**Background**

A small firm builds walking robots to order for university and company laboratories. Its customers study gait and handling in rooms and on stairs made for people. They need a full-size bipedal humanoid robot on which to run their own control software. Each order is for one robot, and about 30 are sold a year.

**Goals**

- Standing height 1700 mm; mass 75 kg.
- 31 powered axes: six in each leg, three in the waist, seven in each arm, two in the neck.
- Carry 5 kg (50 N) at each hand, out to full reach.
- Walk on level floors and climb 200 mm steps.
- Run two hours at a mean 430 W from a 72 V battery. One person changes the battery in five minutes with hand tools.
- Carry a stereo depth camera, a 3D lidar and their computer.

**Constraints**

- No wider than 700 mm with the arms hanging, for laboratory doors.
- Customers' hands fit a flange to ISO 9409-1-31.5-4-M5.
- Emergency stop of category 1 (IEC 60204-1), by button and by radio. Drive power is off within 2 s and returns only after a reset.
- It hangs in a hoist whenever it is unpowered.
- No cable runs outside the body.
- Indoor use, dry, 10 to 35 °C.
- Parts and labour under €90,000 a robot; tooling for the whole design under €15,000.
- The maker has a general machine shop with mills, lathes and grinding, a paint booth, 3D printers and an electronics bench. Its suppliers cover sheet metal, castings, forgings, extrusions, heat treatment, plating, plastics and rubber moulding, gears and circuit boards.

## Design

## What a step and an outstretched arm ask of each axis

The pieces add up to about 85 kg, so I size the joints for that plus 10 kg in the hands: 932 N.

| Axis | Worst static case | Need, Nm | Rated / peak, Nm |
|---|---|---|---|
| Hip roll | One leg: (57 kg × 0.147 m + 19 kg × 0.294 m) × 9.81 | 137 | 100 / 300 |
| Knee | 200 mm step: hip to ankle shortens from 796 to 596 mm, knee 264 mm off the load line | 246 | 100 / 300 |
| Ankle pitch | All weight on the toe, 0.164 m | 153 | 50 / 150 |
| Ankle roll | All weight on the sole's edge, 0.058 m | 54 | 18 / 70 |
| Waist pitch | Loads at full reach, body upright (estimate) | 97 | 78 / 170 |
| Shoulder | 50 N × 0.536 m, plus the arm (estimate) | 38 | 27 / 102 |
| Elbow, arm yaw | 50 N × 0.31 m, plus the forearm (estimate) | 18 | 18 / 70 |
| Forearm twist | 50 N × 0.048 m, wrist bent 45° | 2.4 | 9.6 / 29 |
| Wrist | 50 N × 0.068 m | 3.4 | 6 / 10 |
| Neck | 1.3 kg head at 0.11 m | 1.4 | 2.5 / 7 |

I work out no static case for hip pitch, hip yaw, waist yaw and waist roll. They share the units of the knee, of ankle pitch and of waist pitch, and are to be tested in walking.

## Slim limbs with the weight held high

| Question | Choice | Why the other loses |
|---|---|---|
| Actuators | Own hollow units | Catalogue units are wider than the limbs |
| Leg reducer | Two-disc cycloidal, 25:1 and 36:1 | A planetary stage round a hollow shaft gives about 5:1, so the knee motor needs 67 Nm, not 13. Strain wave at 80:1 needs 9,600 rpm |
| Knee motor | In the thigh, 160 mm above the knee | On the knee axis its 2.6 kg of bought parts add 0.26 kg m² of swing about the hip |
| Ankle motors | Pitch in the calf, roll at the ankle | A second calf unit with crank and ball joint is 86 mm deep; the shank below is 70 to 84 mm wide outside |
| Covers | Printed | Moulds for 24 painted shapes break the tooling budget |

The three hip axes cross at one point. Both pitch units lie end to end in the pelvis, each 80 mm deep, with 8 mm between them.

## Six sizes of one hollow joint

Twenty-five axes use one construction: crossed-roller output bearing, reducer, frameless motor, drive board and two encoder rings round a cable tube of 10 mm bore. Arms, waist and ankle roll have strain wave gears at 80:1. The knee's motor gives 300 / 25 / 0.9 = 13.3 Nm and turns at up to 3,000 rpm. The output bearings' static ratings are 15 to 20 kN against peak loads of 7 to 10 kN at hips and waist.

Thirteen units have pin brakes: shoulders, arm yaw, elbows, waist and ankle roll. Hips, knees and ankle pitch have none, so an unpowered robot folds unless it hangs in the hoist.

Bought linear servos tilt the wrists, two to each. Two bought geared servos move the head.

## Rods at knee, ankle and waist

The knee's crank and lever are both 45 mm long, so its ratio stays 1:1. At 300 Nm the rod carries 6.7 kN at mid-range and 17.5 kN at the ends, where the effective lever falls to 17 mm. That calls for steel in rod, crank and pin. The knee turns on two tapered roller bearings. A polyurethane buffer stops it at 0° and 135°; it is the only joint with a built-in stop. Hips and ankle pitch need stops too, as nothing holds them within their travel once power is off.

The ankle's levers are 42 mm. At 45° the rod takes 150 / (0.042 × cos 45°) = 5.1 kN, which a 13 mm aluminium hexagon carries statically: 75 MPa beside its M10 thread, and buckling only at 13 kN.

The waist pitch unit sits in the torso and works through a crank and rod in the same way.

## What the main pieces are made of

At 30 robots a year nothing large repays a die. Frames come from billet, with inside corners rounded for the cutter and bores reached from few sides.

| Pieces | Material | Process |
|---|---|---|
| Limb, pelvis, waist and torso frames | Aluminium 7075-T6 | Milled, mostly anodised |
| Drive housings, end shields, trunnions, caps | Aluminium 7075-T6 | Turned, then drilled and partly milled |
| Rotor shafts, knee pins | Steel 42CrMo4 | Turned, ground |
| Leg cranks, knee rods | Steel 42CrMo4 | Milled from pre-hardened bar |
| Cable tubes | Stainless 304 | Turned, ground, PTFE-lined |
| Back and chest plates | Aluminium 6061-T6 | Laser-cut, tapped |
| Sensor brackets | Aluminium 5052-H32 | Laser-cut, bent |
| Body covers, shoes, drive covers | PA12 | Powder-printed; body covers and shoes painted |
| Visor, crown windows | Resin | Printed, polished |
| Soles / fists | Rubber NR / EPDM | Laser-cut / moulded |
| Boards | FR4 | Etched, reflowed |

Most printed body covers have walls of about 2 to 3.2 mm and sunk M3 screws. The fist's mould is a simple two-part one.

Reducers, motor parts, bearings, seals, servos, battery, computers, sensors and screws are bought.

## Leads that pass through the joints

Down each limb, leads with power and bus run from board to board, through the hollow shafts wherever the next unit lies beyond one. Loose turns at shoulder roll and elbow, and bights at the knee, take up the motion. Four leads cross the waist in one sleeve held by three clamps.

Legs run on 72 V; a converter gives 48 V for arms, waist and neck. Computers and sensors have their own 24 V supply ahead of the contactor, so they stay alive after a stop.

The lidar looks out through a visor that is to be black to the eye and clear to infrared; a printed sample has to be measured.

## Building it outward from the pelvis

1. Build and run in each joint unit on the bench.
2. Fit the hip pitch and waist yaw units to the pelvis block.
3. Work down each leg to the knee: bolt on a link, plug the lead, slide in the next unit. Build shank and ankle aside, then hang them on the knee. Where a lead leaves the unit's output, a slot lets the yoke's arm pass over it.
4. Add waist, torso and head, close the body covers, then fit the arms.

The battery comes out behind a hatch: four M3 and four M5 screws, and a plug that finds its own socket.

## Check against the brief

| Target | Verdict |
|---|---|
| Height 1700 mm | Met |
| Mass 75 kg | Missed: about 85 kg. No single piece weighs 10 kg, so there is no cheap cure. Question to the buyer: is 85 kg acceptable, plus what the changes below add? |
| 31 axes | Met |
| 5 kg at each hand | To be tested at the wrists. The other axes hold it for short times with the body upright; leaning forward to be tested. Missed as a continuous load at full reach: shoulder and waist pitch exceed their ratings, and the elbow has no margin, so its heating is to be tested. Shoulders need units rated above 38 Nm, which weigh more and need larger housings and torso sides. Waist pitch needs a crank under 78 / 97 = 0.8 of its lever, since a larger unit is too wide for the torso; the rod's higher load has to be worked out. Question to the buyer: how long must the load be held? |
| 200 mm steps | Range and static knee torque suffice: knee 85° of 135°, hip 44° of 90°, ankle 42° of 45°, 246 Nm of 300; walking to be tested |
| Two hours | 72 V × 12 Ah / 430 W = 2.0 h, with no reserve for ageing. An aged pack falls short, so a larger one is needed, at a cost in mass and with a deeper hatch, as the bay is full |
| Battery change | Eight screws; time to be tested |
| Camera, lidar, computer | Fitted |
| Width 700 mm | Met: about 600 mm across the fists |
| Hand flange | Missed in part: the four screws fit, but the dowel hole is missing, the neck is 46 mm across instead of 40, and the 20.05 mm pilot bore is looser than the standard's H7. The wrist knuckle needs all three put right; a 40 mm neck cuts into the wrist servos' screw holes, so these must move |
| Emergency stop | By button or radio, the contactor drops after 1.5 s of the 2 s allowed and needs a reset. The crouched robot then sinks, since hips and knees have no brakes; to be tested. It must walk hooked into the hoist, with the ropes just slack, so that they catch it |
| Hoist | Met with a spreader bar, which keeps the ropes off the head: two M8 eyes on the shoulders, each rated 140 kg in a straight pull, against 95 kg with full hands |
| No outside cables | Met standing; to be tested with knees and waist at the ends of travel |
| Indoor use, 10 to 35 °C | Three fans; heating to be tested |
| Cost and tooling | Not costed; both must be priced before release. Printed covers, six unit sizes for 25 joints and limb parts shared by left and right serve them |

Trade-offs I accept or leave open:

- Standing on one leg exceeds the hip roll rating, a 200 mm step the knee's, and leaning to the sole's edge or toe the ankle's, so all are for short times. Walking loads each hip roll about half the time: 137 × √0.5 = 97 Nm against 100, so its heating has to be worked out. With full hands the controller keeps the load 5 mm back from the toe.
- Covers meet in far corners of hip, waist, neck and wrist travel; the controller must avoid these. It must also slow the knee before its stops.
- The wrist servos' 420 N from 75 g is beyond stock units, so a real unit must be found.
- The leg lead's twist at hip pitch has a doubtful life. A break in mid-step drops the robot, so a twist test must set when the lead is changed.
- Leg frames and ankle cranks have a finite life in running. That they last in walking isn't shown; their fatigue has to be worked out.
- The drive boards have no guard against reversed supply. A wrongly made lead would destroy them, so they need a blocking transistor.
- The tap drills for the ankle pins break into the roll unit's bore. The screws end 12 mm deep, so the holes must stop at 14 mm.

Still missing from the model that follows:

- Holding up its release: stronger shoulder units with their housings, a shorter waist crank, a real wrist servo, the lead's life, the hand flange, hip and ankle stops, the boards' guard, the ankle pins' holes, leg fatigue, hip roll heating, the costing, the buyer's two answers, and joint loads reworked for the added mass.
- Able to come later: the larger battery and its hatch, whose mass the reworked joint loads must already include.

design.py (build123d, millimetres) builds the pieces and their assembly, and ends with product, the parts list, where each made piece names the folder of its shop programs. Its other words: bodies: what moves as one, the first standing still; joins: how the copies of a body hold; joints: a tree, each at 0 in the pose drawn; stops: copies that meet at the end of a range; loops: pins that close a linkage; couples: gears, screws, belts and cables; cables: drawn only; order: each copy with the way it comes from, and how far; show: about six seconds of the product at work; yearly: how many are made in a year; spec: the ratings, loads, sizes and flows of such a product; drives: what moves each axis; tools: tool points with their payload; balances: it walks, flies, swims or balances. Part 1 of 5:

FILE: design.py
"""Full-size electric humanoid, 1700 mm, 31 axes, with ball fists. It faces -Y; its left side is +X."""
import math
from collections import defaultdict
from dataclasses import dataclass
from functools import cache

from build123d import *


ADD, CUT, KEEP = Mode.ADD, Mode.SUBTRACT, Mode.INTERSECT
X, Y, Z = Vector(1, 0, 0), Vector(0, 1, 0), Vector(0, 0, 1)
FAR = 200  # right through
FLIP = Rot(180, 0, 0)


def frame(origin, way, across=None):
    """A place whose Z points along way."""
    return Location(Plane(origin, x_dir=across, z_dir=way))


def polar(r, angle, centre=(0, 0)):
    return centre[0] + r * math.cos(math.radians(angle)), centre[1] + r * math.sin(math.radians(angle))


def circle_of(d, count, start=0):
    return [polar(d / 2, start + 360 * k / count) for k in range(count)]


def four(u, v, centre=(0, 0)):
    return [(centre[0] + a * u, centre[1] + b * v) for a, b in ((-1, -1), (1, -1), (1, 1), (-1, 1))]


# ---------------------------------------------------------------- axes
HEIGHT = 1700
HIP_X, HIP_Z = 147, 884
KNEE_Y, KNEE_Z = 8, 492
ANKLE_Z, ANKLE_ROLL_Z = 88, 62
WAIST_Z = 1084  # pitch and roll cross here
SHOULDER_X, SHOULDER_Z = 202, 1353
UPPER_ARM, FOREARM, FIST_DROP = 226, 242, 68
NECK_Y, NECK_Z = -15, 1490
ARM_SPREAD = {"left": 6, "right": 7}
ELBOW_BEND = {"left": 12, "right": 6}
SIDES = {"left": 1, "right": -1}

# ---------------------------------------------------------------- skin
WALL, THICK_WALL, SEAM = 2.5, 3.2, 0.6
RELIEF, BOND = 1.2, 0.15  # depth of sunk panels and grooves; glue line
# Faceted rows: z, half width, front, back, half width of the front flat, y where the side flat begins,
# half width of the back flat, y where the side flat ends
TORSO_ROWS = [(1088, 105, -121, 133, 42, -68, 83, 76, 14), (1200, 106, -123, 133, 42, -68, 84, 78, 14), (1266, 107, -125, 133, 42, -68, 84, 78, 14),
              (1290, 121, -126, 133, 42, -62, 84, 70, 14), (1460, 121, -126, 133, 42, -62, 84, 70, 14)]
ROOF_Y = (-140, -126, -95, -60, 0, 60, 100, 130, 145)
ROOF_ROWS = [(0, (1345, 1364, 1402, 1432, 1450, 1442, 1428, 1404, 1386)), (45, (1344, 1363, 1400, 1430, 1448, 1440, 1426, 1402, 1384)),
             (85, (1330, 1348, 1384, 1419, 1442, 1432, 1414, 1390, 1374)), (108, (1318, 1336, 1373, 1409, 1436, 1422, 1398, 1372, 1356)),
             (124, (1296, 1314, 1353, 1392, 1423, 1404, 1374, 1346, 1330))]  # x, heights at ROOF_Y
WAIST_ROWS = [(981, 68, -84, 86, 31, -52, 36, 54, 12), (996, 75, -86, 88, 32, -54, 40, 56, 12), (1068, 76, -86, 92, 32, -54, 50, 68, 12), (1086, 93, -110, 102, 38, -62, 62, 74, 12)]
PELVIS_ROWS = [(812, 50, -48, 48, 36, -34, 36, 34, 10), (826, 56, -72, 70, 42, -52, 42, 52, 12), (850, 60, -86, 80, 44, -66, 44, 62, 14), (884, 64, -90, 84, 42, -70, 42, 68, 16),
               (920, 74, -89, 84, 41, -58, 41, 56, 20), (950, 88, -85, 84, 42, -24, 42, 24, 26), (964, 80, -82, 84, 38, -30, 38, 30, 28), (976, 66, -79, 84, 32, -36, 32, 38, 28)]
PELVIS_R, PELVIS_HALF = 73.5, 92
THIGH_ROWS = [(440, 65, -72, 50, 55, -54, 52, 40, 7), (540, 65, -77, 58, 53, -56, 48, 44, 7), (652, 63.5, -78, 68, 43, -58, 40, 52, 8),
              (748, 63, -74, 66, 33, -44, 34, 38, 9), (759, 58, -66, 60, 30, -38, 30, 34, 9)]
SHANK_ROWS = [(60, 51, -32, 34, 38, -26, 38, 26, 5), (110, 51, -38, 48, 38, -28, 36, 28, 6), (160, 50, -43, 54, 34, -27, 28, 26, 8), (200, 43, -46, 56, 26, -25, 25, 31, 9),
              (255, 35, -50, 58, 19, -24, 25, 42, 9), (310, 42, -59, 61, 20, -33, 31, 47, 9), (360, 48.5, -66, 64, 21, -41, 39, 53, 9), (410, 49, -70, 63, 20, -44, 39, 52, 9),
              (470, 49, -73, 50, 20, -44, 36, 40, 8), (520, 49, -70, 42, 20, -40, 36, 32, 8), (552, 47, -42, 36, 20, -20, 34, 26, 8)]
FOREARM_ROWS = [(-228, 33.5, -34, 34, 17, -17, 17, 17, 14), (-190, 35.5, -38, 37, 22, -20, 20, 19, 11), (-120, 38.5, -42, 41, 25, -25, 24, 24, 9),
                (-60, 37.5, -42, 42, 26, -28, 26, 28, 8), (-20, 36.5, -41, 41, 27, -30, 27, 30, 7)]  # from the elbow
# Round rows: z, half width, front, back, fullness (2 is an ellipse)
HEAD_ROWS = [(1478, 54, -96, 42, 2.5), (1500, 63, -107, 55, 2.5), (1530, 72, -115, 66, 2.5), (1565, 78, -119, 74, 2.5), (1600, 81, -120, 77, 2.4), (1630, 79, -116, 74, 2.3),
             (1655, 70, -105, 64, 2.2), (1675, 56, -88, 47, 2.1), (1689, 39, -68, 26, 2), (1697, 21, -46, 4, 2), (HEIGHT, 5, -27, -15, 2)]
BROW_Z, CAMERA_Z, EAR_Z, EAR_D, CREST_W = 1629, 1525, 1587, 54, 34
VISOR = [(41, 1483, 47), (88, 1561, 70), (103, BROW_Z - 3, 8)]  # x, z and radius of one side's corners, at VISOR_Y
VISOR_Y, VISOR_FLARE = -100, 45
BELLY_HALF, BELLY_TOP, CHEST_SLOT_Z = 81, 1200, 1361
# Shoe rows: z, toe, heel, half width at the ball, half width at the heel
SHOE_ROWS = [(6, -164, 76, 58, 47), (18, -172, 80, 63, 53), (34, -167, 79, 59, 55), (52, -155, 77, 50, 56), (86, -120, 72, 38, 52)]
SHOE_TOP = [(-200, 0, 0), (100, 0, 0), (100, 82, 0), (54, 82, 12), (26, 41, 20), (-30, 41, 20), (-78, 64, 6), (-200, 34, 0)]
SOLE_T, FIST_D, WRIST_NECK_D, KNUCKLE_R = 6, 76, 46, 29
NECK_D, COLLAR_D, COLLAR_Z, CALF_TOP = 72, 100, 1449, 426
SHOULDER_PANEL, ELBOW_PANEL = 62, 53.5  # the covers' flat faces, from the limb's axis
ELBOW_COVER_TOP = 76  # centre of its upper round, from the elbow
LAND = 1  # where a printed wall runs out, it ends this thick
COVER_SCREW, BOSS_D, BOSS_FLOOR = "M3x8", 10, 2.5

# ---------------------------------------------------------------- standard parts
# Cap screws are class 12.9, flat and button heads 10.9; every screw in metal goes in with medium threadlocker
PITCH = {2.5: 0.45, 3: 0.5, 4: 0.7, 5: 0.8, 6: 1, 8: 1.25, 10: 1.5, 12: 1.75, 16: 1}
TAP_DRILL = {2.5: 2.05, 3: 2.5, 4: 3.3, 5: 4.2, 6: 5, 8: 6.8, 10: 8.5, 12: 10.2}
CLEAR = {2.5: 2.9, 3: 3.4, 4: 4.5, 5: 5.5, 6: 6.6, 8: 9}
HEAD = {2.5: 4.5, 3: 5.5, 4: 7, 5: 8.5, 6: 10, 8: 13}  # ISO 4762
COUNTERBORE = {2.5: 5.2, 3: 6.2, 4: 7.5, 5: 9, 6: 11, 8: 14}
DOWEL_D, DOWEL_L, DOWEL_HOLE, CROSS_PIN_HOLE = 4, 10, 4.03, 4.01  # DIN 7979 D, ISO 8734
FRAME_DOWEL_D, FRAME_DOWEL_L, FRAME_DOWEL_TIGHT, FRAME_DOWEL_SLIP = 6, 16, 5.97, 6.03  # ISO 8735
BEARINGS = {"6803": (17, 19.9, 26, 5), "6805": (25, 28.8, 37, 7), "6003": (17, 22.8, 35, 10), "32004": (20, 29, 42, 15)}  # bore, inner ring, outside, width
PIN_D, PIN_THREAD, PIN_TIP, PIN_HEAD_D, PIN_HEAD_T = 12, 10, 9.5, 18, 3  # low-head shoulder screws
HEAVY_PIN_D, HEAVY_PIN_THREAD, HEAVY_PIN_TIP = 16, 12, 16  # at the knee's rod
KNEE_SOCKET, WAIST_SOCKET = (16.01, 27), (12.01, 7)  # bore and depth in which a lever holds its screw's shoulder
ANKLE_SOCKET, ANKLE_PIN_THREAD, ANKLE_PIN_TIP = (12.01, 4), 8, 8
BALL_PIN_D, BALL_PIN_HOLE, BALL_PIN_THREAD, BALL_PIN_TIP = 8, 8.01, 6, 10  # in the ankle rod's lower end
JOURNAL_D, JOURNAL_BUSH_D, WASHER_T, SMALL_WASHER_T, SHIM_T = 25, 28, 1.5, 0.5, 1
ROD_T, ROD_EYE, NEEDLE_D, ROD_GAP = 12, 14, 18, 0.5  # HK1212 needle bearings; the knee has plain bushes of the same outside
BUSH_D, BUSH_FLANGE, ARM_T, END_PLAY = 14, 1, 8, 0.1  # flanged PTFE-lined bushes in arms of this thickness, and the clearance at each flange
SLIP, PRESS, GLUE, LEAD_IN = 0.1, 0.03, 0.05, 0.4
SEATS = {kind: (bore + 0.01, round(outside - 0.02, 2), width) for kind, (bore, _, outside, width) in BEARINGS.items()}  # journal m5, bore N7, depth
IDLE_PLAY = 0.015  # g6: an idle pivot slides into its bearing and floats there; the unit's crossed rollers locate the joint
NEEDLE_SEAT, JOURNAL_SEAT = NEEDLE_D - PRESS, JOURNAL_BUSH_D - PRESS

# ---------------------------------------------------------------- joint units
PILOT_D, PILOT_H, PROUD, FLANGE_T, SPIGOT, BEARING_BOSS_D = 20, 1.5, 2, 5, 2, 29
TUBE_D, TUBE_BORE, SHAFT_BORE, SHAFT_END, SHAFT_FLATS, ROTOR_SEAT = 12, 10, 13, 16, 14.8, 22
TUBE_BUSH_D, TUBE_BUSH_L, TUBE_SEAL_L, TUBE_PITCH, TUBE_THREAD, TUBE_PAST = 14, 6, 3, 0.5, 2.5, 1.6  # the cable tube ends this far behind the board
CAM_D, CAM_ROLLER, CAM_NOSE_D, CUP_WALL = 22, 3, 26, 0.6  # in the cycloidal and strain wave reducers
SHIELD_T, BOARD_T, BOARD_BORE, COVER_T, COVER_BORE = 6, 1.6, 15, 1.2, 21
SLEEVE_BORE, SLEEVE_D = 7, 9  # for the motor's three phases side by side
ROTOR_BEARING_SEAT, WAVE_GAP = 26.02, 1  # both outer rings slide in: the front one is bonded, the rear one floats on a wave washer
# Each encoder ring has two nonius tracks on a steel back. The field of its 1.28 mm poles falls to a twelfth with each millimetre,
# so that the sensor across the board gets under 0.2% of it
RING_D, RING_T, RING_HUB_D, SENSOR_R, SENSOR_H, SENSOR_GAP = 29, 1.2, 14, 11.24, 0.9, 0.4
RING_LIFT = SENSOR_H + SENSOR_GAP
# Pin brake: without current a spring pushes the solenoid's pin between the teeth of a star, which a tolerance ring lets slip at the reducer's peak torque
STAR_D, STAR_ROOT_D, STAR_BORE, STAR_T, STAR_TEETH, STAR_GAP, STAR_FILLET = 28, 20.6, 17.5, 5, 6, 7, 1.6
SOLENOID, SOLENOID_R, SOLENOID_ANGLE, SOLENOID_SCREWS = (15, 10, 8), 15, 240, [(22, -8), (22, 8)]
MOUNT_THREAD = 11  # depth of the threads that hold a unit
YOKE_GAP, LEAD_SLOT, LEAD_WAY = 2, 5.5, 10  # let a yoke pass over the output's pilot and over its lead; a hole that a plug passes beside the other cores
# A lead ends in three separate right-angle plugs, staggered so that they follow each other through tubes and cable ways: a socket for plus, a pin for minus
# and a keyed pair for the bus. They are 4 across for 35 A on the small boards, and 5.4 across for 70 A on the large ones
INNER_PLUG_X = 15.3  # one set faces the axis, one or two face outward


@dataclass(frozen=True)
class Drive:
    """A hollow joint unit. Its output face is z = 0 and looks along +Z."""
    name: str
    flange: float  # diameter, its screw circle and screw size
    circle: float
    bolt: float
    body: float  # diameters of housing and stator
    stator: float
    hub: float  # diameter of the output, its screw circle and screw size
    out_circle: float
    out_bolt: float
    race: float  # lengths of output bearing, gearing and stator, and what a brake adds
    gear: float
    motor: float
    brake: float
    board: float  # diameter
    mesh: float  # bore of the flexspline, or circle of the cycloidal ring's pins
    ratio: float
    rated: float  # N m and rpm at the output
    peak: float
    rpm: float
    throw: float = 0  # a cycloidal reducer's eccentricity, and the diameters of its ring pins and output studs
    pin: float = 0
    stud: float = 0

    @property
    def wave(self): return not self.throw
    @property
    def thread(self): return 6 if self.wave else 8  # how far screws go into the hardened output flange
    @property
    def web_z(self): return -self.thread - 1
    @property
    def mouth_z(self): return self.gear_z - SPIGOT
    @property
    def teeth_w(self): return round(self.mesh / 8) if self.wave else (self.gear - 3) / 2
    @property
    def cams(self): return [Rot(0, 0, 180 * k) * Pos(self.throw, 0, self.gear_z + 2 + k * (self.teeth_w + 0.5)) for k in (0, 1)]
    @property
    def stud_circle(self): return round(0.7 * self.mesh)
    @property
    def race_z(self): return -PROUD - self.race
    @property
    def gear_z(self): return self.race_z - self.gear
    @property
    def seat_z(self): return self.gear_z - FLANGE_T
    @property
    def motor_z(self): return self.seat_z - 2
    @property
    def shield_z(self): return self.motor_z - self.motor - 1
    @property
    def rear_z(self): return self.shield_z + WAVE_GAP
    @property
    def back_z(self): return self.shield_z - SHIELD_T
    @property
    def board_z(self): return self.back_z - self.brake - 3
    @property
    def end_z(self): return self.board_z - (7 if self.board == SMALL_BOARD else 8)
    @property
    def nose_z(self): return self.gear_z + 8 if self.wave else self.race_z - 4
    @property
    def tail_z(self): return self.board_z + 0.7
    @property
    def tube_z(self): return self.board_z - BOARD_T - TUBE_PAST
    @property
    def shield_lock(self): return frame((*polar(self.body / 2, 240), self.back_z + SHIELD_T / 2), (*polar(1, 240), 0))
    @property
    def tie(self): return 25 if self.seat_z < -30 else 20
    @property
    def mounts(self): return circle_of(self.circle, 6, 30)
    @property
    def ties(self): return circle_of(self.circle, 2)
    @property
    def outputs(self): return circle_of(self.out_circle, 6, 30)
    @property
    def dowel(self): return polar(self.out_circle / 2, 60)
    @property
    def posts(self): return circle_of(self.board - 7, 3, 60)
    @property
    def brake_at(self): return Pos(0, 0, self.back_z) * Rot(0, 0, SOLENOID_ANGLE) * Rot(180, 0, 0)
    @property
    def phases(self): return polar(min(self.board / 2 - 3.5, self.stator / 2 - 6), PHASE_ANGLE)
    @property
    def phase_pad(self): return polar(18.4 if self.board == SMALL_BOARD else 29.5, PHASE_ANGLE)
    @property
    def brake_lead(self): return polar(self.board / 2 - 3.5, -42)
    @property
    def plug(self): return (6.2, 10, 5.4) if self.board == SMALL_BOARD else (7, 14, 6.4)  # a set of three: length, width, height
    @property
    def plug_z(self): return self.board_z - BOARD_T - (4.3 if self.board == SMALL_BOARD else 4.8)
    @property
    def inner_plug_y(self): return 5.3 if self.board == SMALL_BOARD else 0
    @property
    def outer_plugs(self): return [(21.5, -5.3)] if self.board == SMALL_BOARD else [(33, -7.3), (33, 7.3)]  # their mouths


SMALL_BOARD, LARGE_BOARD, PHASE_ANGLE = 50, 74, 120
H14 = Drive("H14", 70, 62, 3, 54, 50, 48, 32, 4, 8, 10, 14, 0, SMALL_BOARD, 39, -80, 9.6, 29, 43)
H17 = Drive("H17", 80, 72, 3, 64, 60, 58, 32, 4, 9, 11, 16, 7, SMALL_BOARD, 48, -80, 18, 70, 60)
H20 = Drive("H20", 90, 80, 4, 70, 66, 65, 34, 5, 10, 12, 18, 7, SMALL_BOARD, 54, -80, 27, 102, 60)
H25 = Drive("H25", 110, 100, 4, 90, 85, 84, 44, 5, 11, 14, 18, 8, LARGE_BOARD, 72, -80, 78, 170, 37)
P100 = Drive("P100", 100, 90, 4, 80, 76, 74, 44, 5, 10, 12, 18, 0, LARGE_BOARD, 74, -36, 50, 150, 100, 0.7, 3, 8)
P125 = Drive("P125", 125, 114, 5, 103, 98, 94, 52, 6, 10, 17, 26, 0, LARGE_BOARD, 94, -25, 100, 300, 120, 1.2, 5, 10)
DRIVES = (H14, H17, H20, H25, P100, P125)

# ---------------------------------------------------------------- frames. Each *_AT is a unit's output face in the link that holds it
HIP_PITCH_X, WAIST_YAW_Z, PELVIS_FLAT = 84, 1016, 64
HIP_PITCH_AT = {n: frame((s * HIP_PITCH_X, 0, HIP_Z), s * X, (0, *polar(1, 30))) for n, s in SIDES.items()}
WAIST_YAW_AT = frame((0, 0, WAIST_YAW_Z), Z, X)
WAIST_ON_YAW = frame((0, 0, WAIST_YAW_Z), Z, -Y)
HIP_CUP_R, HIP_CUP_FRONT, HIP_ROLL_Y, HIP_ARM_T, HIP_CAP_D = 56, -58, 64, 12, 68
HIP_ROLL_AT = frame((0, HIP_ROLL_Y, 0), Y, -X)
THIGH_TOP_Z, THIGH_TOP_T, THIGH_IN, THIGH_OUT = 731, 14, 50, 60
HIP_YAW_AT = frame((0, 0, THIGH_TOP_Z - HIP_Z), -Z, Y)
KNEE, KNEE_DRIVE, KNEE_LEVER, CRANK_T = (KNEE_Y, KNEE_Z), (-4, 652), polar(45, -63), 10
KNEE_DRIVE_AT = frame((20, *KNEE_DRIVE), X, -Y)
SHANK_HUB_X, SHANK_BACK_X, SHANK_HEAD_X, KNEE_HEAD_R, KNEE_PIN_D, KNEE_CAP_D = -38, -22, 30, 27, 20, 36
KNEE_BOSS_D, KNEE_SEAL_T, KNEE_SEAL_ROOM = 26, 4, 4.5
KNEE_BEARINGS_X = {-1: SHANK_HUB_X + KNEE_SEAL_ROOM, 1: SHANK_HEAD_X - KNEE_SEAL_ROOM}  # their outer faces
# The knee's stop: a buffer on a pin across the thigh, which two flats of the shank's head meet at the ends of the range.
# It gives 1.2 degrees under the body's weight and 4 degrees at 650 Nm; rod and covers stay clear so far
KNEE_RANGE, STOP_ANGLE, STOP_PIN_D, STOP_COLLAR, STOP_ROOT, STOP_HOLE, BUFFER_D, BUFFER_L = 135, 100, 20, 1, 2, 16.01, 36, 50
KNEE_STOP = polar((KNEE_HEAD_R + BUFFER_D / 2 + SLIP / 2) * math.sqrt(2), STOP_ANGLE, KNEE)
CALF_DRIVE, ANKLE_LEVER, ANKLE_CRANK_T, ANKLE_LUG_X, ANKLE_LUG_T, ANKLE_LUG_TOP = (2, 388), 42, 7, -4, 16, 112
CALF_DRIVE_AT = frame((23, *CALF_DRIVE), X, -Y)
ROD_ENDS = {8: (13, 8, 24, 6, 42, 21), 10: (16, 9, 29, 7, 48, 26)}  # ISO 12240-4 series E: diameters and widths of ball and eye, length, thread
JAM_NUTS, NUT_T = {8: (13, 4), 10: (16, 5)}, 4  # ISO 4035
FOOT_END, CRANK_END, ANKLE_ROD_HEX, ROD_END_IN, CRANK_PIN_ROOT = 8, 10, 13, 12, 1  # the ankle rod's two ends, and how far they are screwed in
BALL_W, CRANK_BALL_W = ROD_ENDS[FOOT_END][1], ROD_ENDS[CRANK_END][1]
ANKLE_HALF, ANKLE_TOP_Z, ANKLE_BACK_Y, FOOT_TOP_Z = 38, 102, 15, 13
FORK_HALF = ANKLE_HALF + END_PLAY + BUSH_FLANGE
ANKLE_ROLL_AT = frame((0, -66, ANKLE_ROLL_Z), -Y, Z)
WAIST_HALF, WAIST_SPAN, WAIST_IDLE_Y, WAIST_LEVER, WAIST_DRIVE_Z = 55, 44, -49, (-70, 34), 1208
WAIST_ON_ROLL = frame((0, WAIST_SPAN, WAIST_Z), Y, Z)
WAIST_ROLL_AT = WAIST_ON_ROLL * Rot(0, 0, -30)
SIDE_X, SIDE_HALF, DECK_Z, DECK_T, PLATE_T, EYE_X, EYE_Z = WAIST_HALF + BUSH_FLANGE, 56, 1401, 8, 5, 92, 1431
WAIST_PITCH_AT = frame((-SIDE_X - H25.seat_z, 0, WAIST_DRIVE_Z), X, -Y)
SHOULDER_PITCH_X, SHOULDER_SPAN, SHOULDER_CUP_R, SHOULDER_NECK_D, ARM_YAW_Z = 124, 46, 48.5, 88, -121
SHOULDER_SPOT_D, SHOULDER_SPOT_X = 12, 42  # under the lid over the key holes
SHOULDER_PITCH_AT = {n: frame((s * SHOULDER_PITCH_X, 0, SHOULDER_Z), s * X, -Y) for n, s in SIDES.items()}
SHOULDER_ROLL_AT = frame((0, -SHOULDER_SPAN, 0), -Y, -X)
ARM_YAW_AT = frame((0, 0, ARM_YAW_Z), -Z, -Y)
ELBOW_SPAN, ELBOW_R, ELBOW_BAND, ELBOW_HUB_D, TWIST_Z = 39, 44, 24, 68, -111
ELBOW_AT = frame((ELBOW_SPAN, 0, 0), X, -Z)
SHOULDER_WAY_Z, ELBOW_WAY_Z, LOOP_R = -56, 72, 27  # where the arm's lead passes through each yoke, and the radius of its slack loop on the yoke's face
TWIST_AT = frame((0, 0, TWIST_Z), -Z, -X)
SPINE_TOP, SPINE_DISC, JOINT_HALF, JOINT_PIN_Z, WRIST_FACE = FOREARM + TWIST_Z, 8, 19, 15, -30  # from the wrist
WRIST_UPPER, WRIST_LOWER, UPPER_STUD, LOWER_STUD = 16, 12, 8, 15  # x and y of the linear servos' pivots; heights of their studs
WRIST_JOINT_D, SERVO_JOINT_D = 16, 9  # the wrist's universal joint, and those at the servos' lower ends
SERVO_D, SERVO_L, SERVO_BACK, SERVO_HORN = 53, 43, circle_of(38, 4, 45), circle_of(24, 4, 45)
NECK_YAW_AT = frame((0, NECK_Y, DECK_Z + DECK_T + SERVO_L), Z, Y)
NECK_PITCH_AT = frame((21, NECK_Y, NECK_Z), X, Y)
HEAD_DECK_Z, HEAD_DECK_HALF, HEAD_POST_X, CAMERA_BACK_Y, CAMERA_W, CAMERA_H, BRACKET_T = 1583, 58, 27, -93, 78, 20, 3
LIDAR_Y, LIDAR_Z = -66, 1634  # it hangs dome down behind the visor, and sees 75 degrees to each side and 40 down
CONTACTOR_Y, BATTERY_PLUG_Z, BATTERY_SOCKET_T, SOCKET_FOOT, SHUNT_XS = 26, 1298, 22, 4, (-58, -37)
TRUNK, BATTERY_LEAD, CHARGE, ROUND, HEAVY, FLAT, THIN = 9, 8, 6.5, 4, 4, 3, 2  # cables' diameters; HEAVY and FLAT are the thickness of the leads from unit to unit
# Four leads cross the waist inside its covers, loose in one braided sleeve. A bight from the pelvis to the yoke takes the yaw, a bow from there to the torso pitch and roll
LOOM_D, LOOM_LIFT, CLAMP_L, CLAMP_SCREWS = 20, 12, 16, [(0, -17), (0, 17)]
LOOM = {"left leg": (TRUNK, -4.7, 0), "right leg": (TRUNK, 4.7, 0), "pelvis": (FLAT, 0, -4.5), "charge": (CHARGE, 0, 6.7)}  # diameter, place in the sleeve
LOOM_CLAMPS = {"pelvis": frame((0, H25.flange / 2, 942), Y, Z), "waist": frame((20, WAIST_SPAN + ARM_T, 1046), Y, X), "torso": frame((SIDE_X + ARM_T, 0, 1129), X, (0, *polar(1, 150)))}
LOOM_Y = H25.flange / 2 + LOOM_LIFT
LOOM_SPANS = {("pelvis", "waist"): [(-13, 66, 976), (-38, 63, 992), (-52, 61, 1018), (-39, 61, 1044), (-10, 63, 1049)],
              ("waist", "torso"): [(59, 64, 1062), (75, 62, 1094), (80, 36, 1115)]}
POWER_BOARD, POWER_BOARD_Z, SPACER_L = (140, 98), 1325, 6
POWER_PLUGS = {"converter": (-14, -40, 16), "72 V shunt": (-19, -14, 10), "48 V shunt": (-61, -29, 16), "logic supply": (-16, 30, 14), "neck": (16, 34, 10), "fans": (0, 41, 7), "safety relay": (2, 26, 7),
               "pelvis": (46, 22, 7), "motion computer": (62, 22, 7), "perception computer": (47, 6, 11)}  # place on the board, height
POWER_OUTLETS = {"right leg": (59, -46, -90), "left leg": (36, -46, -90), "waist": (-67, -2, 180), "left arm": (32, 46, 90), "right arm": (-32, 46, 90)}  # right-angle plugs: mouth, direction
POWER_INLET, POWER_INLET_H = (14, -2), 12  # the battery's plus and minus, on the board's back

# Screw patterns that two pieces share, in the sketch plane across the screws
THIGH_SCREWS, THIGH_DOWELS = ([(y, THIGH_TOP_Z - THIGH_TOP_T / 2) for y in row] for row in ((-18, -4, 10), (-30, 22)))
FORK_SCREWS, FORK_DOWELS = four(10, 16, (0, 238)), [(0, 220), (0, 256)]
FOOT_SCREWS = four(18, 24, (0, -27))
FUSE_X, FUSE_ENDS, FUSE_SCREWS = SHANK_BACK_X + 5, (279, 325), [(-1, 273), (-1, 331)]  # the ankle roll's fuse, in the shank frame's pocket
SHOE_SCREWS = [(-34, -116), (34, -116), (-15, 63), (15, 63)]
DECK_SCREWS = four(72, 20)
BACK_SCREWS = [(s * (SIDE_X + ARM_T / 2), z) for s in (-1, 1) for z in (1186, 1300, 1388)]
CHEST_SCREWS = [(x, z) for x, z in BACK_SCREWS if x < 0 or z > WAIST_DRIVE_Z]
BATTERY_SCREWS, BATTERY_DOWELS, SOCKET_SCREWS = four(84, 70, (0, 1250)), [(-83, 1250), (83, 1250)], four(30, 8, (0, BATTERY_PLUG_Z))
POWER_SCREWS, SHUNT_SCREWS = four(48, 31, (0, 1332)), [(0, 1175), (0, 1261)]
COMPUTER_SCREWS = four(44, 38, (0, WAIST_DRIVE_Z + 8))
BOX_SCREWS, INNER_BOX_SCREWS = [(-46, 1282), (46, 1282)], [(-40, 1303), (40, 1303)]
CONTACTOR_SCREWS = [(-24, CONTACTOR_Y), (24, CONTACTOR_Y)]
BACK_FANS, FAN_SCREWS = [(-32, 1376), (32, 1376)], [(-16, -16), (16, 16)]
IMU_SCREWS, CHARGE_SCREWS = [(-17, 936), (17, 936)], [(-36, HIP_Z - 14), (36, HIP_Z - 14)]
LIDAR_SCREWS, LIDAR_FOOT_SCREWS = four(24, 18, (0, LIDAR_Y)), [(-18, -4), (18, -4)]
BRACKET_SCREWS, CAMERA_SCREWS = [(NECK_Y - 10, CAMERA_Z), (NECK_Y + 10, CAMERA_Z)], [(-12, CAMERA_Z), (12, CAMERA_Z)]
INSTEP_SCREWS = [(-24, -20), (24, -20)]
TRUNNION_BORE = 11
TRUNNION_SCREWS, HIP_CAP_SCREWS = circle_of(30, 3, 60), circle_of(58, 4, 45)
LEAD_COVER_SCREWS, LEAD_COVER_T = [(-14, -40), (14, -40), (0, -106)], 2.5


# ================================================================ sketches and features
def both(half):
    """The corners of a symmetric outline from those of its right half."""
    return [*half, *((-u, *rest) for u, *rest in reversed(half))]


def closed(bends):
    """A face from arcs (three points) and sharp corners (one point), with lines between them."""
    edges = []
    for bend, after in zip(bends, bends[1:] + bends[:1]):
        if len(bend) == 3:
            edges.append(Edge.make_three_point_arc(*bend))
        if (after[0] - bend[-1]).length > 1e-6:
            edges.append(Edge.make_line(bend[-1], after[0]))
    return Face(Wire(edges))


def outline(corners):
    """A polygon of corners (u, v) or (u, v, radius)."""
    points, bends = [Vector(c[0], c[1]) for c in corners], []
    for k, (p, corner) in enumerate(zip(points, corners)):
        r = corner[2] if len(corner) > 2 else 0
        a, b = (points[k - 1] - p).normalized(), (points[(k + 1) % len(points)] - p).normalized()
        half = math.radians(a.get_angle(b)) / 2
        bends.append([p + a * (r / math.tan(half)), p + (a + b).normalized() * (r / math.sin(half) - r), p + b * (r / math.tan(half))] if r else [p])
    return closed(bends)


def belt(circles):
    """The outline that runs anticlockwise round circles (u, v, radius); a negative radius is a hollow, 0 a corner."""
    normals = [math.degrees(math.atan2(b[1] - a[1], b[0] - a[0]) - math.acos((a[2] - b[2]) / math.dist(a[:2], b[:2]))) for a, b in zip(circles, circles[1:] + circles[:1])]
    bends = []
    for k, (u, v, r) in enumerate(circles):
        sweep = (normals[k] - normals[k - 1]) % 360 - 360 * (r < 0)
        bends.append([Vector(polar(r, normals[k - 1] + sweep * t, (u, v))) for t in ((0, 0.5, 1) if r else (0,))])
    return closed(bends)


def disc(d, u=0, v=0):
    return Face(Wire.make_circle(d / 2, Plane((u, v, 0))))


def oblong(u0, u1, v0, v1, r=0):
    return outline([(u0, v0, r), (u1, v0, r), (u1, v1, r), (u0, v1, r)])


def slot(a, b, width):
    return belt([(*a, width / 2), (*b, width / 2)])


def across(axis, level):
    """The sketch plane square to an axis: (y, z) across X, (x, z) across Y, (x, y) across Z."""
    return Plane.YZ.offset(level) if axis == X else Plane.XZ.offset(-level) if axis == Y else Plane.XY.offset(level)


def pad(axis, start, end, sketch, mode=ADD):
    """Extrudes one sketch or several along an axis, from one level to another."""
    sketches = sketch if isinstance(sketch, list) else [sketch]
    return extrude([across(axis, start) * s for s in sketches], amount=abs(end - start), dir=axis * math.copysign(1, end - start), mode=mode)


def pocket(axis, start, end, sketch):
    return pad(axis, start, end, sketch, CUT)


def turned(profile, place=Location(), mode=ADD):
    """Revolves a profile of (radius, z) about the Z of a place."""
    return revolve(place * (Plane.XZ * outline(profile)), Axis.Z.located(place), mode=mode)


def pegs(places, d, start, end, mode=ADD):
    """Cylinders along the Z of each place."""
    with Locations(*[place * Pos(0, 0, (start + end) / 2) for place in places]):
        Cylinder(d / 2, abs(end - start), mode=mode)


def holes(places, d, start, end):
    pegs(places, d, start, end, CUT)


def spots(way, level, points):
    """Screw places on the face at a level, looking along way."""
    plane = across(Vector(*map(abs, way)), level)
    return [frame(plane.from_local_coords(p), way) for p in points]


def pattern(place, points, z=0):
    return [place * Pos(u, v, z) for u, v in points]


def tapped(places, size, depth, blind=True):
    """Threads into the face at each place; a blind one is drilled three pitches deeper."""
    holes(places, size, 0, -depth)
    if blind:
        holes(places, TAP_DRILL[size], -depth, -depth - 3 * PITCH[size])


def ring(inside, outside, z0, z1):
    return [(inside / 2, z0), (outside / 2, z0), (outside / 2, z1), (inside / 2, z1)]


def spun(profile):
    """A plain round part."""
    with BuildPart() as part:
        turned(profile)
    return part.part


def counterbored(places, size, grip, above):
    """Holes for cap screws whose heads bear at each place."""
    holes(places, CLEAR[size], 0, -grip)
    holes(places, COUNTERBORE[size], 0, above)


def countersunk(places, size, grip):
    with Locations(*places):
        CounterSinkHole(CLEAR[size] / 2, 1.12 * size, grip, 90)  # ISO 10642


def seat_bore(place, d, mouth, floor):
    turned([(0, mouth), (d / 2 + LEAD_IN, mouth), (d / 2, mouth - LEAD_IN), (d / 2, floor), (0, floor)], place, CUT)


def led_in(places, d, depth):
    """Fitted bores with a lead-in, into the face at each place."""
    for place in places:
        seat_bore(place, d, 0, -depth)


def stud(place, d, length, root=0):
    """A pin that stands on a place, with a lead-in at its end and a radius at its root."""
    r, lead = d / 2, 2 * LEAD_IN
    foot = [(r + root + 0.5, -1), (r + root + 0.5, 0), (r, 0, root)] if root else [(r, -1)]
    turned([(0, -1), *foot, (r, length - lead), (r - lead, length), (0, length)], place)


def scallops(place, d, outer, depth, gaps=range(6), r=8.5):
    """Widens a unit's bore between its screws, for weight, air and cables. Gap 0 lies at the plugs."""
    half = math.degrees(math.asin((d.circle / 4 - d.bolt - 1 - r) / (outer - r)))
    bays = [belt([(*polar(outer - r, 60 * k + half * t), r) for t in (-1, 0, 1)]) for k in gaps]
    extrude([place * Pos(0, 0, d.seat_z) * bay for bay in bays], amount=depth, dir=-Plane(place).z_dir, mode=CUT)


def drive_seat(place, d, depth):
    """The bore and six threads that hold a unit."""
    seat_bore(place, d.body + SLIP, d.seat_z, d.seat_z - depth)
    tapped(pattern(place, d.mounts, d.seat_z), d.bolt, MOUNT_THREAD)


def output_screws(place, d, length, reach):
    grip = length - d.thread
    counterbored(pattern(place, d.outputs, grip), d.out_bolt, grip, reach - grip)


def output_seat(place, d, thick, length, reach=None):
    """Pilot bore, dowel hole and six screw holes of a link that lies on a unit's output."""
    led_in([place * FLIP], PILOT_D + SLIP / 2, thick)
    led_in([place * Pos(*d.dowel) * FLIP], DOWEL_HOLE, 6 if reach else thick)
    output_screws(place, d, length, reach or thick)


def yoke_seat(place, d, thick, length, lead=True):
    """The same in a yoke's arm, whose tip lies along X. The dowel goes in from outside, and a slot lets the arm slide over the unit's lead."""
    holes([place], PILOT_D + SLIP / 2, 0, thick)
    led_in([place * Pos(*d.dowel, thick)], DOWEL_HOLE, thick)
    output_screws(place, d, length, thick)
    if lead:
        extrude(place * oblong(0, d.flange / 2, -LEAD_SLOT / 2, LEAD_SLOT / 2), amount=thick, dir=Plane(place).z_dir, mode=CUT)


def bearing_seat(place, kind, through, seal=0):
    """A seat with a lip, into the face at a place; deeper by the room for a seal."""
    _, seat, width = SEATS[kind]
    seat_bore(place, seat, 0, -width - seal)
    holes([place], round(seat - 3), 0, -through)


def pin_socket(place, socket, thread, depth, blind=False):
    """Holds a shoulder screw by its shoulder, so that the thread is not bent."""
    holes([place], socket[0], 0, -socket[1])
    tapped([place], thread, depth, blind)


def trunnion_seat(place):
    """In the outer face of a yoke's idle arm."""
    holes([place], 39, 0, -3)
    holes([place], PILOT_D + SLIP / 2, 0, -ARM_T)
    tapped(pattern(place, TRUNNION_SCREWS, -3), 3, ARM_T - 3, blind=False)


# ================================================================ outer bodies; wall > 0 gives the room inside
def facet_section(row, wall):
    z, half, front, back, front_half, side_from, back_half, side_to, r = row
    points = [Vector(p) for p in both([(front_half, front), (half, side_from), (half, side_to), (back_half, back)])]
    inward = [Z.cross(b - a).normalized() for a, b in zip(points, points[1:] + points[:1])]
    points = [p + (inward[k - 1] + inward[k]) * (wall / (1 + inward[k - 1].dot(inward[k]))) for k, p in enumerate(points)]
    return Plane.XY.offset(z) * outline([(p.X, p.Y, r - wall) for p in points])


def opened(rows, wall):
    """A room runs a little past both ends of its body."""
    past = 0.1 * wall
    return [(rows[0][0] - past, *rows[0][1:]), *rows[1:-1], (rows[-1][0] + past, *rows[-1][1:])]


def faceted(rows, wall=0, ruled=False):
    with BuildPart() as body:
        loft([facet_section(row, wall) for row in opened(rows, wall)], ruled=ruled)
    return body.part


@cache
def roof_body(wall=0):
    """All that lies under the slope of the chest and shoulders."""
    sections = []
    for x, heights in [(-x, h) for x, h in ROOF_ROWS[:0:-1]] + ROOF_ROWS:
        top = [Vector(x, y, z - 1.5 * wall) for y, z in zip(ROOF_Y, heights)]
        base = [top[-1], Vector(x, ROOF_Y[-1], HIP_Z), Vector(x, ROOF_Y[0], HIP_Z), top[0]]
        sections.append(Face(Wire([Edge.make_spline(top, parameters=ROOF_Y), *(Edge.make_line(a, b) for a, b in zip(base, base[1:]))])))
    with BuildPart() as body:
        loft(sections)
    return body.part


@cache
def torso_body(wall=0):
    with BuildPart() as body:
        add(faceted(TORSO_ROWS, wall, ruled=True))
        add(roof_body(wall), mode=KEEP)
    return body.part


@cache
def pelvis_body(wall=0):
    r, half = PELVIS_R - wall, PELVIS_HALF + wall
    with BuildPart() as body:
        add(faceted([(PELVIS_ROWS[0][0] + 1.5 * wall, *PELVIS_ROWS[0][1:]), *PELVIS_ROWS[1:]], 1.3 * wall))
        turned([(0, -half), (r, -half, 0 if wall else 1.5), (r, half, 0 if wall else 1.5), (0, half)], frame((0, 0, HIP_Z), X, Y))
    return body.part


@cache
def head_body(wall=0):
    sections, centre = [], HEAD_ROWS[4][0]
    for z, half, front, back, n in HEAD_ROWS:
        rise = max(z - centre, 0) / (HEIGHT - centre)
        inset = wall * math.sqrt(1 - rise ** 2)
        level = z - wall * rise - 0.1 * wall * (z == HEAD_ROWS[0][0])
        ways = [polar(1, 90 + 15 * k) for k in range(24)]
        reach = [(abs(c) ** n + abs(s) ** n) ** (-1 / n) for c, s in ways]
        points = [Vector((half - inset) * c * f, (front + back) / 2 + ((back - front) / 2 - inset) * s * f, level) for (c, s), f in zip(ways, reach)]
        sections.append(Face(Wire([Edge.make_spline(points, periodic=True, parameters=list(range(25)))])))
    with BuildPart() as body:
        loft(sections)
    return body.part


def shank_body(wall=0):
    """The calf is hollowed where it folds against the knee's unit"""
    with BuildPart() as body:
        add(faceted(SHANK_ROWS, wall))
        pocket(X, -FAR, 21 + wall, outline([(57 - wall, 600), (57 - wall, 362, 60), (73 - wall, 315), (80, 315), (80, 600)]))
    return body.part


def shoe_plan(row, wall=0):
    _, toe, heel, ball, back = row
    side = [(0.72 * (back - wall), heel - 15 - 0.7 * wall), (back - wall, 15), ((ball + back) / 2 - wall, -40), (ball - wall, 0.55 * toe), (0.7 * (ball - wall), 0.89 * toe + 0.8 * wall)]
    points = [(0, heel - wall), *side, (0, toe + wall), *((-x, y) for x, y in reversed(side))]
    return Face(Wire([Edge.make_spline([Vector(p) for p in points], periodic=True, parameters=list(range(13)))]))


@cache
def shoe_body(wall=0):
    with BuildPart() as body:
        loft([Plane.XY.offset(row[0]) * shoe_plan(row, wall) for row in opened(SHOE_ROWS, wall)])
        pad(X, -FAR, FAR, outline([(y, z - wall, r) for y, z, r in SHOE_TOP]), KEEP)
    return body.part


@cache
def shoulder_cover_body(wall=0):
    """A bevelled teardrop over the yoke's arm, and half a sleeve round the yaw drive."""
    rim = belt([(0, 0, 51 - wall), (-28, -86, 18 - wall), (-18, -98, 12 - wall), (18, -98, 12 - wall), (28, -86, 18 - wall)])
    panel = belt([(0, 0, 39 - wall), (-14, -86, 10 - wall), (-11, -94, 7 - wall), (11, -94, 7 - wall), (14, -86, 10 - wall)])
    with BuildPart() as body:
        loft([across(Y, -22 - wall) * rim, across(Y, -54 + wall / 4) * rim, across(Y, wall - SHOULDER_PANEL) * panel], ruled=True)
        loft([across(Z, z) * oblong(-w + wall, w - wall, -d + wall, d - wall, r - wall) for z, w, d, r in ((-109 - wall / 10, 43.8, 44, 42), (-96 + wall / 2, 45, 50, 22), (-57 + wall, 45, 50, 22))], ruled=True)
    return body.part


@cache
def elbow_cover_body(wall=0):
    rim = belt([(0, 0, 46 - wall), (0, ELBOW_COVER_TOP, 27 - wall)])
    panel = belt([(0, 0, 36 - wall), (0, 70, 14 - wall)])
    with BuildPart() as body:
        loft([across(X, 39 - wall) * rim, across(X, 48 - wall / 4) * rim, across(X, ELBOW_PANEL - wall) * panel], ruled=True)
    return body.part


def knee_opening():
    """Cuts the thigh's lower end: round cheeks, the notch for the kneecap and the hollow of the knee."""
    pad(X, -FAR, FAR, outline([(-100, 800), (-100, 500), (-62, 443, 16), (52, 443, 44), (52, 530, 40), (90, 600), (90, 800)]), KEEP)
    pocket(Y, -FAR, 0, outline(both([(53, 430), (53, 446, 4), (40, 462, 8), (37, 494, 8), (21, 526, 4)])))
    pocket(Y, 0, FAR, outline(both([(53, 430), (53, 616, 12), (42, 646, 12)])))


def ankle_opening():
    """Cuts the shank's lower end: two tapering cheeks, open before and behind."""
    pad(X, -FAR, FAR, belt([(0, ANKLE_Z, 24), (110, 240, 0), (110, 600, 0), (-130, 600, 0), (-130, 420, 0)]), KEEP)
    pocket(Y, -FAR, 0, outline(both([(41, 50), (41, 150, 30), (32, 194, 8)])))


# ================================================================ joint units: made pieces
def make_drive_housing(d):
    """The bore in its face centres the reducer's steel ring."""
    seat, width = ROTOR_BEARING_SEAT, SEATS["6803"][2]
    nose, floor, stator = d.gear_z + 1.5, d.mouth_z - 0.5, (d.stator + GLUE) / 2
    bore, shield, boss = (d.body + SLIP / 4) / 2, d.stator / 2 + 0.5, BEARING_BOSS_D / 2
    with BuildPart() as housing:
        turned([(seat / 2 - 1.5, nose), (boss, nose), (boss, floor), (bore, floor), (bore, d.gear_z - LEAD_IN), (bore + LEAD_IN, d.gear_z), (d.flange / 2, d.gear_z), (d.flange / 2, d.seat_z),
                (d.body / 2, d.seat_z), (d.body / 2, d.back_z + 0.4), (d.body / 2 - 0.4, d.back_z), (shield + 0.4, d.back_z), (shield, d.back_z + 0.4), (shield, d.shield_z),
                (stator, d.shield_z), (stator, d.motor_z), (stator - 1.5, d.motor_z), (stator - 1.5, d.seat_z), (seat / 2 + 0.4, d.seat_z), (seat / 2, d.seat_z + 0.4),
                (seat / 2, d.seat_z + width), (seat / 2 - 1.5, d.seat_z + width)])
        holes(pattern(Pos(), d.mounts), CLEAR[d.bolt], d.gear_z, d.seat_z)
        tapped(pattern(Pos(), d.ties, d.gear_z), d.bolt, FLANGE_T, blind=False)
        holes([d.shield_lock], 3.1, 0, -3)
    return housing.part


def make_end_shield(d):
    """Carries the rear bearing, the brake, and the board on three posts."""
    seat, width = ROTOR_BEARING_SEAT, SEATS["6803"][2]
    rim = (d.stator + 1 + 2 * PRESS) / 2
    with BuildPart() as shield:
        turned([(seat / 2 + 0.4, d.rear_z), (15, d.rear_z), (15, d.shield_z), (rim - 0.3, d.shield_z), (rim, d.shield_z - 0.8), (rim, d.back_z), (seat / 2 - 1.5, d.back_z),
                (seat / 2 - 1.5, d.shield_z - width), (seat / 2, d.shield_z - width), (seat / 2, d.rear_z - 0.4)])
        pegs(pattern(Pos(), d.posts), 6, d.back_z, d.board_z)
        holes(pattern(Pos(), d.posts), TAP_DRILL[2.5], d.shield_z, d.board_z)
        tapped(spots(-Z, d.board_z, d.posts), 2.5, 7, blind=False)
        tapped([d.shield_lock * Pos(0, 0, rim - d.body / 2)], 3, 4.5, blind=bool(d.brake))  # a set screw keys it to the housing
        if d.brake:
            tapped(pattern(d.brake_at, SOLENOID_SCREWS), 2.5, SHIELD_T, blind=False)
            holes([Pos(*d.phases)], SLEEVE_D - 0.2, d.shield_z, d.back_z)
        else:
            r = (d.stator - 37) / 4
            pocket(Z, d.shield_z, d.back_z, [belt([(*polar(d.stator / 2 - 3 - r, a + t), r - 0.5) for t in (-22, 0, 22)]) for a in (0, 120, 240)])
    return shield.part


def beside_flats(width):
    """What a shaft's two driving flats take off it, and its hubs have more."""
    return [oblong(-4, 4, s * width / 2, s * (SHAFT_END / 2 + 0.5)) for s in (-1, 1)]


def make_rotor_shaft(d):
    journal, end, seat, bore = SEATS["6803"][0] / 2, (SHAFT_END + PRESS) / 2, (ROTOR_SEAT - GLUE) / 2, SHAFT_BORE / 2
    nose, tail, shoulder, bush = d.nose_z, d.tail_z, 9.8, (TUBE_BUSH_D - PRESS) / 2
    with BuildPart() as shaft:
        turned([(bore, nose), (end - 0.3, nose), (end, nose - 0.6), (end, d.gear_z + 2), (journal, d.gear_z + 2), (journal, d.seat_z), (shoulder, d.seat_z),
                (shoulder, d.motor_z), (seat + 1.5, d.motor_z), (seat + 1.5, d.motor_z - 2), (seat, d.motor_z - 2), (seat, d.rear_z + 1.5), (shoulder, d.rear_z + 0.6),
                (shoulder, d.rear_z), (journal, d.rear_z), (journal, d.back_z), (end, d.back_z - 0.3), (end, tail + 0.3), (end - 0.3, tail),
                (bush + 0.3, tail), (bush, tail + 0.3), (bush, tail + TUBE_BUSH_L), (bore, tail + TUBE_BUSH_L)])
        pocket(Z, nose, d.gear_z + 2, beside_flats(SHAFT_FLATS))
    return shaft.part


def make_cable_tube(d):
    """Turns with the output and shields the lead from the rotor. It is ground for its seal and bush, lined with PTFE, and threaded for the output's encoder ring."""
    r, bore = TUBE_D / 2, TUBE_BORE / 2
    return spun([(bore, d.tube_z), (r - 0.3, d.tube_z), (r, d.tube_z + 0.3), (r, -PROUD - 0.8), (r - 0.3, -PROUD), (bore, -PROUD)])

def make_drive_cover(d):
    top = d.board_z - BOARD_T
    with BuildPart() as cover:
        turned([(COVER_BORE / 2, d.end_z), (d.body / 2 - 0.2, d.end_z, 1), (d.body / 2 - 0.2, d.back_z - 0.2), (d.body / 2 - 1.6, d.back_z - 0.2),
                (d.body / 2 - 1.6, d.end_z + COVER_T), (COVER_BORE / 2, d.end_z + COVER_T)])
        pad(Z, top, d.end_z + COVER_T, [slot((u, v), (2 * u, 2 * v), 7.4) & disc(d.body - 2) for u, v in d.posts])
        counterbored(spots(-Z, top - 1.4, d.posts), 2.5, 1.4, 8)
        pocket(Z, top + BOARD_T, d.end_z, oblong(0, d.body, -d.plug[1] - 2, d.plug[1] + 2))  # the plugs' port
        if d is P125:
            pocket(Z, top + BOARD_T, d.end_z, oblong(d.board / 2 + 3, d.body, -d.body, d.body))  # the knee's leads turn aside here
        if d is H17:
            extrude(d.brake_at * oblong(0, d.body, -SOLENOID[1] / 2 - 1, SOLENOID[1] / 2 + 1), amount=SOLENOID[2] + 0.5, dir=-Z, mode=CUT)  # the solenoid reaches its wall
    return cover.part


def make_brake_star():
    with BuildPart() as star:
        pad(Z, 0, STAR_T, disc(STAR_D))
        holes([Pos()], STAR_BORE, 0, STAR_T)
        pocket(Z, 0, STAR_T, [Rot(0, 0, 360 * k / STAR_TEETH) * oblong(STAR_ROOT_D / 2, STAR_D, -STAR_GAP / 2, STAR_GAP / 2, STAR_FILLET) for k in range(STAR_TEETH)])
    return star.part


def make_drive_board(d):
    """Three-phase bridge, controller, field bus and the sensors of both encoder rings."""
    with BuildPart() as board:
        turned(ring(BOARD_BORE, d.board, 0, BOARD_T))
        holes(pattern(Pos(), d.posts), 2.7, 0, BOARD_T)
    return board.part


# ================================================================ joint units: bought pieces
def roller_track(d, gap):
    """The rollers fill the ring up to its seal. Static rating against peak load: hip yaw 15 to 7 kN, hip pitch 19 to 7, waist pitch 20 to 10."""
    r, half = d.hub / 2 + gap, d.race / 2 - 2
    mid = d.race_z + 1 + half
    return [(r, d.race_z), (r, mid - half), (r + half, mid), (r, mid + half)]


def make_output_bearing(d):
    """Outer ring of the crossed-roller bearing."""
    with BuildPart() as race:
        turned([*roller_track(d, 0.05), (d.hub / 2 + 0.05, -PROUD - 2), (d.hub / 2 + 2, -PROUD - 2), (d.hub / 2 + 2, -PROUD), (d.flange / 2, -PROUD), (d.flange / 2, d.race_z)])
        counterbored(pattern(Pos(), d.mounts, -PROUD - d.bolt - 0.5), d.bolt, d.race, d.race)
        counterbored(pattern(Pos(), d.ties, d.seat_z + d.tie + 0.5), d.bolt, d.race, d.race)
    return race.part


def make_output_flange(d):
    """Inner ring of the crossed-roller bearing. Its hollow back takes the flexspline, or carries the studs that the cycloid discs drive."""
    seat, rib, rim = (TUBE_D + GLUE) / 2, max(d.out_circle / 2 + d.out_bolt, (d.stud_circle + d.stud) / 2), (d.hub - d.race + 1) / 2
    with BuildPart() as flange:
        turned([(seat, d.web_z), (rib, d.web_z), (rib, -4), (rim, -4), (rim, d.race_z), *roller_track(d, 0), (d.hub / 2, 0), (PILOT_D / 2, 0), (PILOT_D / 2, PILOT_H - 0.4),
                (PILOT_D / 2 - 0.4, PILOT_H), (TUBE_BORE / 2 + 3, PILOT_H), (TUBE_BORE / 2, -PROUD), (seat, -PROUD)])
        if not d.wave:
            studs = pattern(Pos(), circle_of(d.stud_circle, 6))
            pegs(studs, d.stud + 3, -4, d.race_z)
            pegs(studs, d.stud, d.race_z, d.gear_z + 2)
            pocket(Z, d.web_z, -4, [disc(CAM_NOSE_D + SLIP) - disc(SHAFT_END - 1), disc(d.out_circle - 2 * d.out_bolt + 2) - disc(CAM_NOSE_D + 4)])
        tapped(pattern(Pos(), d.outputs), d.out_bolt, -d.web_z, blind=False)
        led_in([Pos(*d.dowel)], DOWEL_HOLE, 6)
    return flange.part


def make_lip_seal(d):
    return spun(ring(d.hub, d.hub + 4, -PROUD - 2, -PROUD))


def make_tube_seal(d):
    """In the bore of the wave generator or eccentric; keeps the grease from the encoders and the board. The tube spreads its lip."""
    lip, rim, back = TUBE_D / 2 - 0.3, SHAFT_END / 2, d.nose_z + 0.2
    front = back + TUBE_SEAL_L
    return spun([(lip + 0.7, back), (rim, back), (rim, front), (lip + 0.5, front), (lip, front - 0.5), (lip, front - 1.1)])


def make_gear_case(d):
    """Aluminium; the steel ring is shrunk and pinned into it."""
    r = (d.flange - d.body) / 4 - 2
    with BuildPart() as case:
        turned(ring(d.body, d.flange, d.gear_z, d.race_z))
        holes(pattern(Pos(), d.mounts + d.ties), CLEAR[d.bolt], d.race_z, d.gear_z)
        holes(pattern(Pos(), [polar((d.flange + d.body) / 4, a + t) for a in (60, 120, 240, 300) for t in (-18, -6, 6, 18)]), 2 * r, d.race_z, d.gear_z)
    return case.part


def make_circular_spline(d):
    teeth, relief, top = d.mesh / 2 + CUP_WALL + 0.2, d.body / 2 - 1.5, d.mouth_z + d.teeth_w + 1
    return spun([(teeth, d.mouth_z), (d.body / 2, d.mouth_z), (d.body / 2, d.race_z), (relief, d.race_z), (relief, top), (teeth, top)])


def make_flexspline(d):
    """The cup is 0.31 to 0.38 of its bore long."""
    r, z = d.mesh / 2, d.web_z
    return spun([(7, z), (11, z), (11, z - 0.5), (r + CUP_WALL, z - 0.5), (r + CUP_WALL, d.mouth_z), (r, d.mouth_z), (r, z - 0.5 - CUP_WALL), (7, z - 0.5 - CUP_WALL)])


def make_wave_generator(d):
    """Dished round the boss of the rotor's front bearing."""
    r, z, top, rim = d.mesh / 2 - 0.1, d.gear_z + 2, d.nose_z + 0.2 + TUBE_SEAL_L, d.mouth_z + d.teeth_w
    inner = max(r - d.teeth_w, BEARING_BOSS_D / 2 + 0.5)
    with BuildPart() as hub:
        turned([(SHAFT_END / 2, z), (inner, z), (inner, d.mouth_z), (r, d.mouth_z), (r, rim), (inner + 2, rim), (inner, z + 1.5), (10, z + 1.5), (10, top), (SHAFT_END / 2, top)])
        pad(Z, z, d.nose_z, beside_flats(SHAFT_FLATS + 0.02))
    return hub.part


def make_pin_ring(d):
    """It has one pin more than a disc has lobes, so the ratio is the number of lobes."""
    with BuildPart() as gear:
        turned(ring(d.mesh, d.body, d.gear_z + 2, d.race_z - 0.5))
        turned(ring(d.body - 3, d.body, d.mouth_z, d.race_z))
        pegs(pattern(Pos(), circle_of(d.mesh, 1 - d.ratio)), d.pin, d.gear_z + 2, d.race_z - 0.5)
    return gear.part


def make_eccentric(d):
    """Two opposed cams, and a nose that runs in the output flange. Each cam is drawn as one with its cage of rollers"""
    with BuildPart() as hub:
        turned([(0, d.gear_z + 2), (9.5, d.gear_z + 2), (9.5, d.web_z), (CAM_NOSE_D / 2, d.web_z), (CAM_NOSE_D / 2, -4.5), (0, -4.5)])
        pegs(d.cams, CAM_D + 2 * CAM_ROLLER - SLIP, 0, d.teeth_w)
        holes([Pos()], SHAFT_END, 0, d.gear_z)
        pad(Z, d.gear_z + 2, d.nose_z, beside_flats(SHAFT_FLATS + 0.02))
    return hub.part


def make_cycloid_disc(d):
    """Every other hole drives a stud. Drawn to the roots of its lobes"""
    with BuildPart() as wheel:
        turned(ring(CAM_D + 2 * CAM_ROLLER, d.mesh - d.pin - 2 * d.throw - SLIP, 0, d.teeth_w))
        holes(pattern(Pos(), circle_of(d.stud_circle, 12)), d.stud + 2 * d.throw + SLIP / 2, 0, d.teeth_w)
    return wheel.part


def air_gap(d):
    return round(0.62 * d.stator)


def make_stator(d):
    """The stack, with the end windings before and behind it."""
    a, b, front, back = air_gap(d) / 2 + 0.5, d.stator / 2, d.motor_z, d.motor_z - d.motor
    return spun([(a, front), (a + 1, front), (a + 1, front + 1.5), (b - 2.5, front + 1.5), (b - 2.5, front), (b, front), (b, back + 2), (b - 2.5, back + 2), (b - 2.5, back), (a, back)])


def make_rotor(d):
    """Magnets and their back iron; the large ones stand on a web."""
    back, front, hub, rim = d.motor_z - d.motor + 1.5, d.motor_z - 2, ROTOR_SEAT + 4, air_gap(d) - 10
    with BuildPart() as rotor:
        turned(ring(ROTOR_SEAT, air_gap(d), back, front))
        if rim > hub + 4:
            turned(ring(hub, rim, back, front - 2.5), mode=CUT)
    return rotor.part


def make_brake_solenoid():
    """Lies along X on the end shield. Its pin stands pulled back, and is of one piece with it"""
    length, width, height = SOLENOID
    with BuildPart() as solenoid:
        pad(Z, 0, height, oblong(SOLENOID_R, SOLENOID_R + length, -width / 2, width / 2))
        pad(Z, 0, 2.5, slot(*SOLENOID_SCREWS, 6))
        pad(X, SOLENOID_R, STAR_D / 2 + 0.4, disc(3, 0, height / 2))
        holes(pattern(Pos(), SOLENOID_SCREWS), CLEAR[2.5], 0, 2.5)
    return solenoid.part


def make_output_ring():
    """z = 0 is the board's face. The hub is centred on the tube and screwed against its end with a pin spanner; its rounded mouth covers that end."""
    back, r, pilot, mouth, thread = -RING_LIFT - RING_T, TUBE_D / 2, TUBE_D / 2 + 0.01, TUBE_BORE / 2, TUBE_THREAD - TUBE_PAST - TUBE_PITCH
    with BuildPart() as hub:
        turned([(pilot, 2), (RING_HUB_D / 2, 2), (RING_HUB_D / 2, -RING_LIFT), (RING_D / 2, -RING_LIFT), (RING_D / 2, back), (mouth, back, 0.8), (mouth, -TUBE_PAST),
                (r, -TUBE_PAST), (r, thread), (pilot, thread)])
        holes(pattern(Pos(), circle_of(RING_HUB_D + 1.6, 2)), 1.2, back, -RING_LIFT)
    return hub.part


def make_plain_ring(bore, outside, length):
    """Rings, sleeves and washers."""
    return spun(ring(bore, outside, 0, length))


def make_bush(bore, outside, length):
    """Chamfered inside and outside, at both ends."""
    a, b, c = bore / 2, outside / 2, 0.3
    return spun([(a, c), (a + c, 0), (b - c, 0), (b, 2 * c), (b, length - 2 * c), (b - c, length), (a + c, length), (a, length - c)])


def make_inner_ring(kind):
    bore, inner, _, width = BEARINGS[kind]
    return spun(ring(bore, inner, 0, width))


def make_outer_ring(kind):
    _, inner, outside, width = BEARINGS[kind]
    return spun([(inner / 2 + 0.05, 0), (outside / 2 - 0.3, 0), (outside / 2, 0.3), (outside / 2, width - 0.3), (outside / 2 - 0.3, width), (inner / 2 + 0.05, width)])


# ================================================================ fasteners
def hexagon(flats):
    return outline(circle_of(flats / math.cos(math.radians(30)), 6))


def make_cap_screw(size, length):
    with BuildPart() as screw:
        turned([(0, -length), (size / 2, -length), (size / 2, 0), (HEAD[size] / 2, 0), (HEAD[size] / 2, size), (0, size)])
        pocket(Z, size, size / 2, hexagon(0.8 * size))
    return screw.part


def make_flat_screw(size, length):
    with BuildPart() as screw:
        turned([(0, -length), (size / 2, -length), (size / 2, -0.62 * size), (1.12 * size, 0), (0, 0)])
        pocket(Z, 0, -0.4 * size, hexagon(0.63 * size))
    return screw.part


def make_button_screw(size, length):
    with BuildPart() as screw:
        turned([(0, -length), (size / 2, -length), (size / 2, 0), (0.875 * size, 0), (0.8 * size, 0.22 * size), (0.4 * size, 0.55 * size), (0, 0.55 * size)])
        pocket(Z, size, 0.2 * size, hexagon(0.63 * size))
    return screw.part
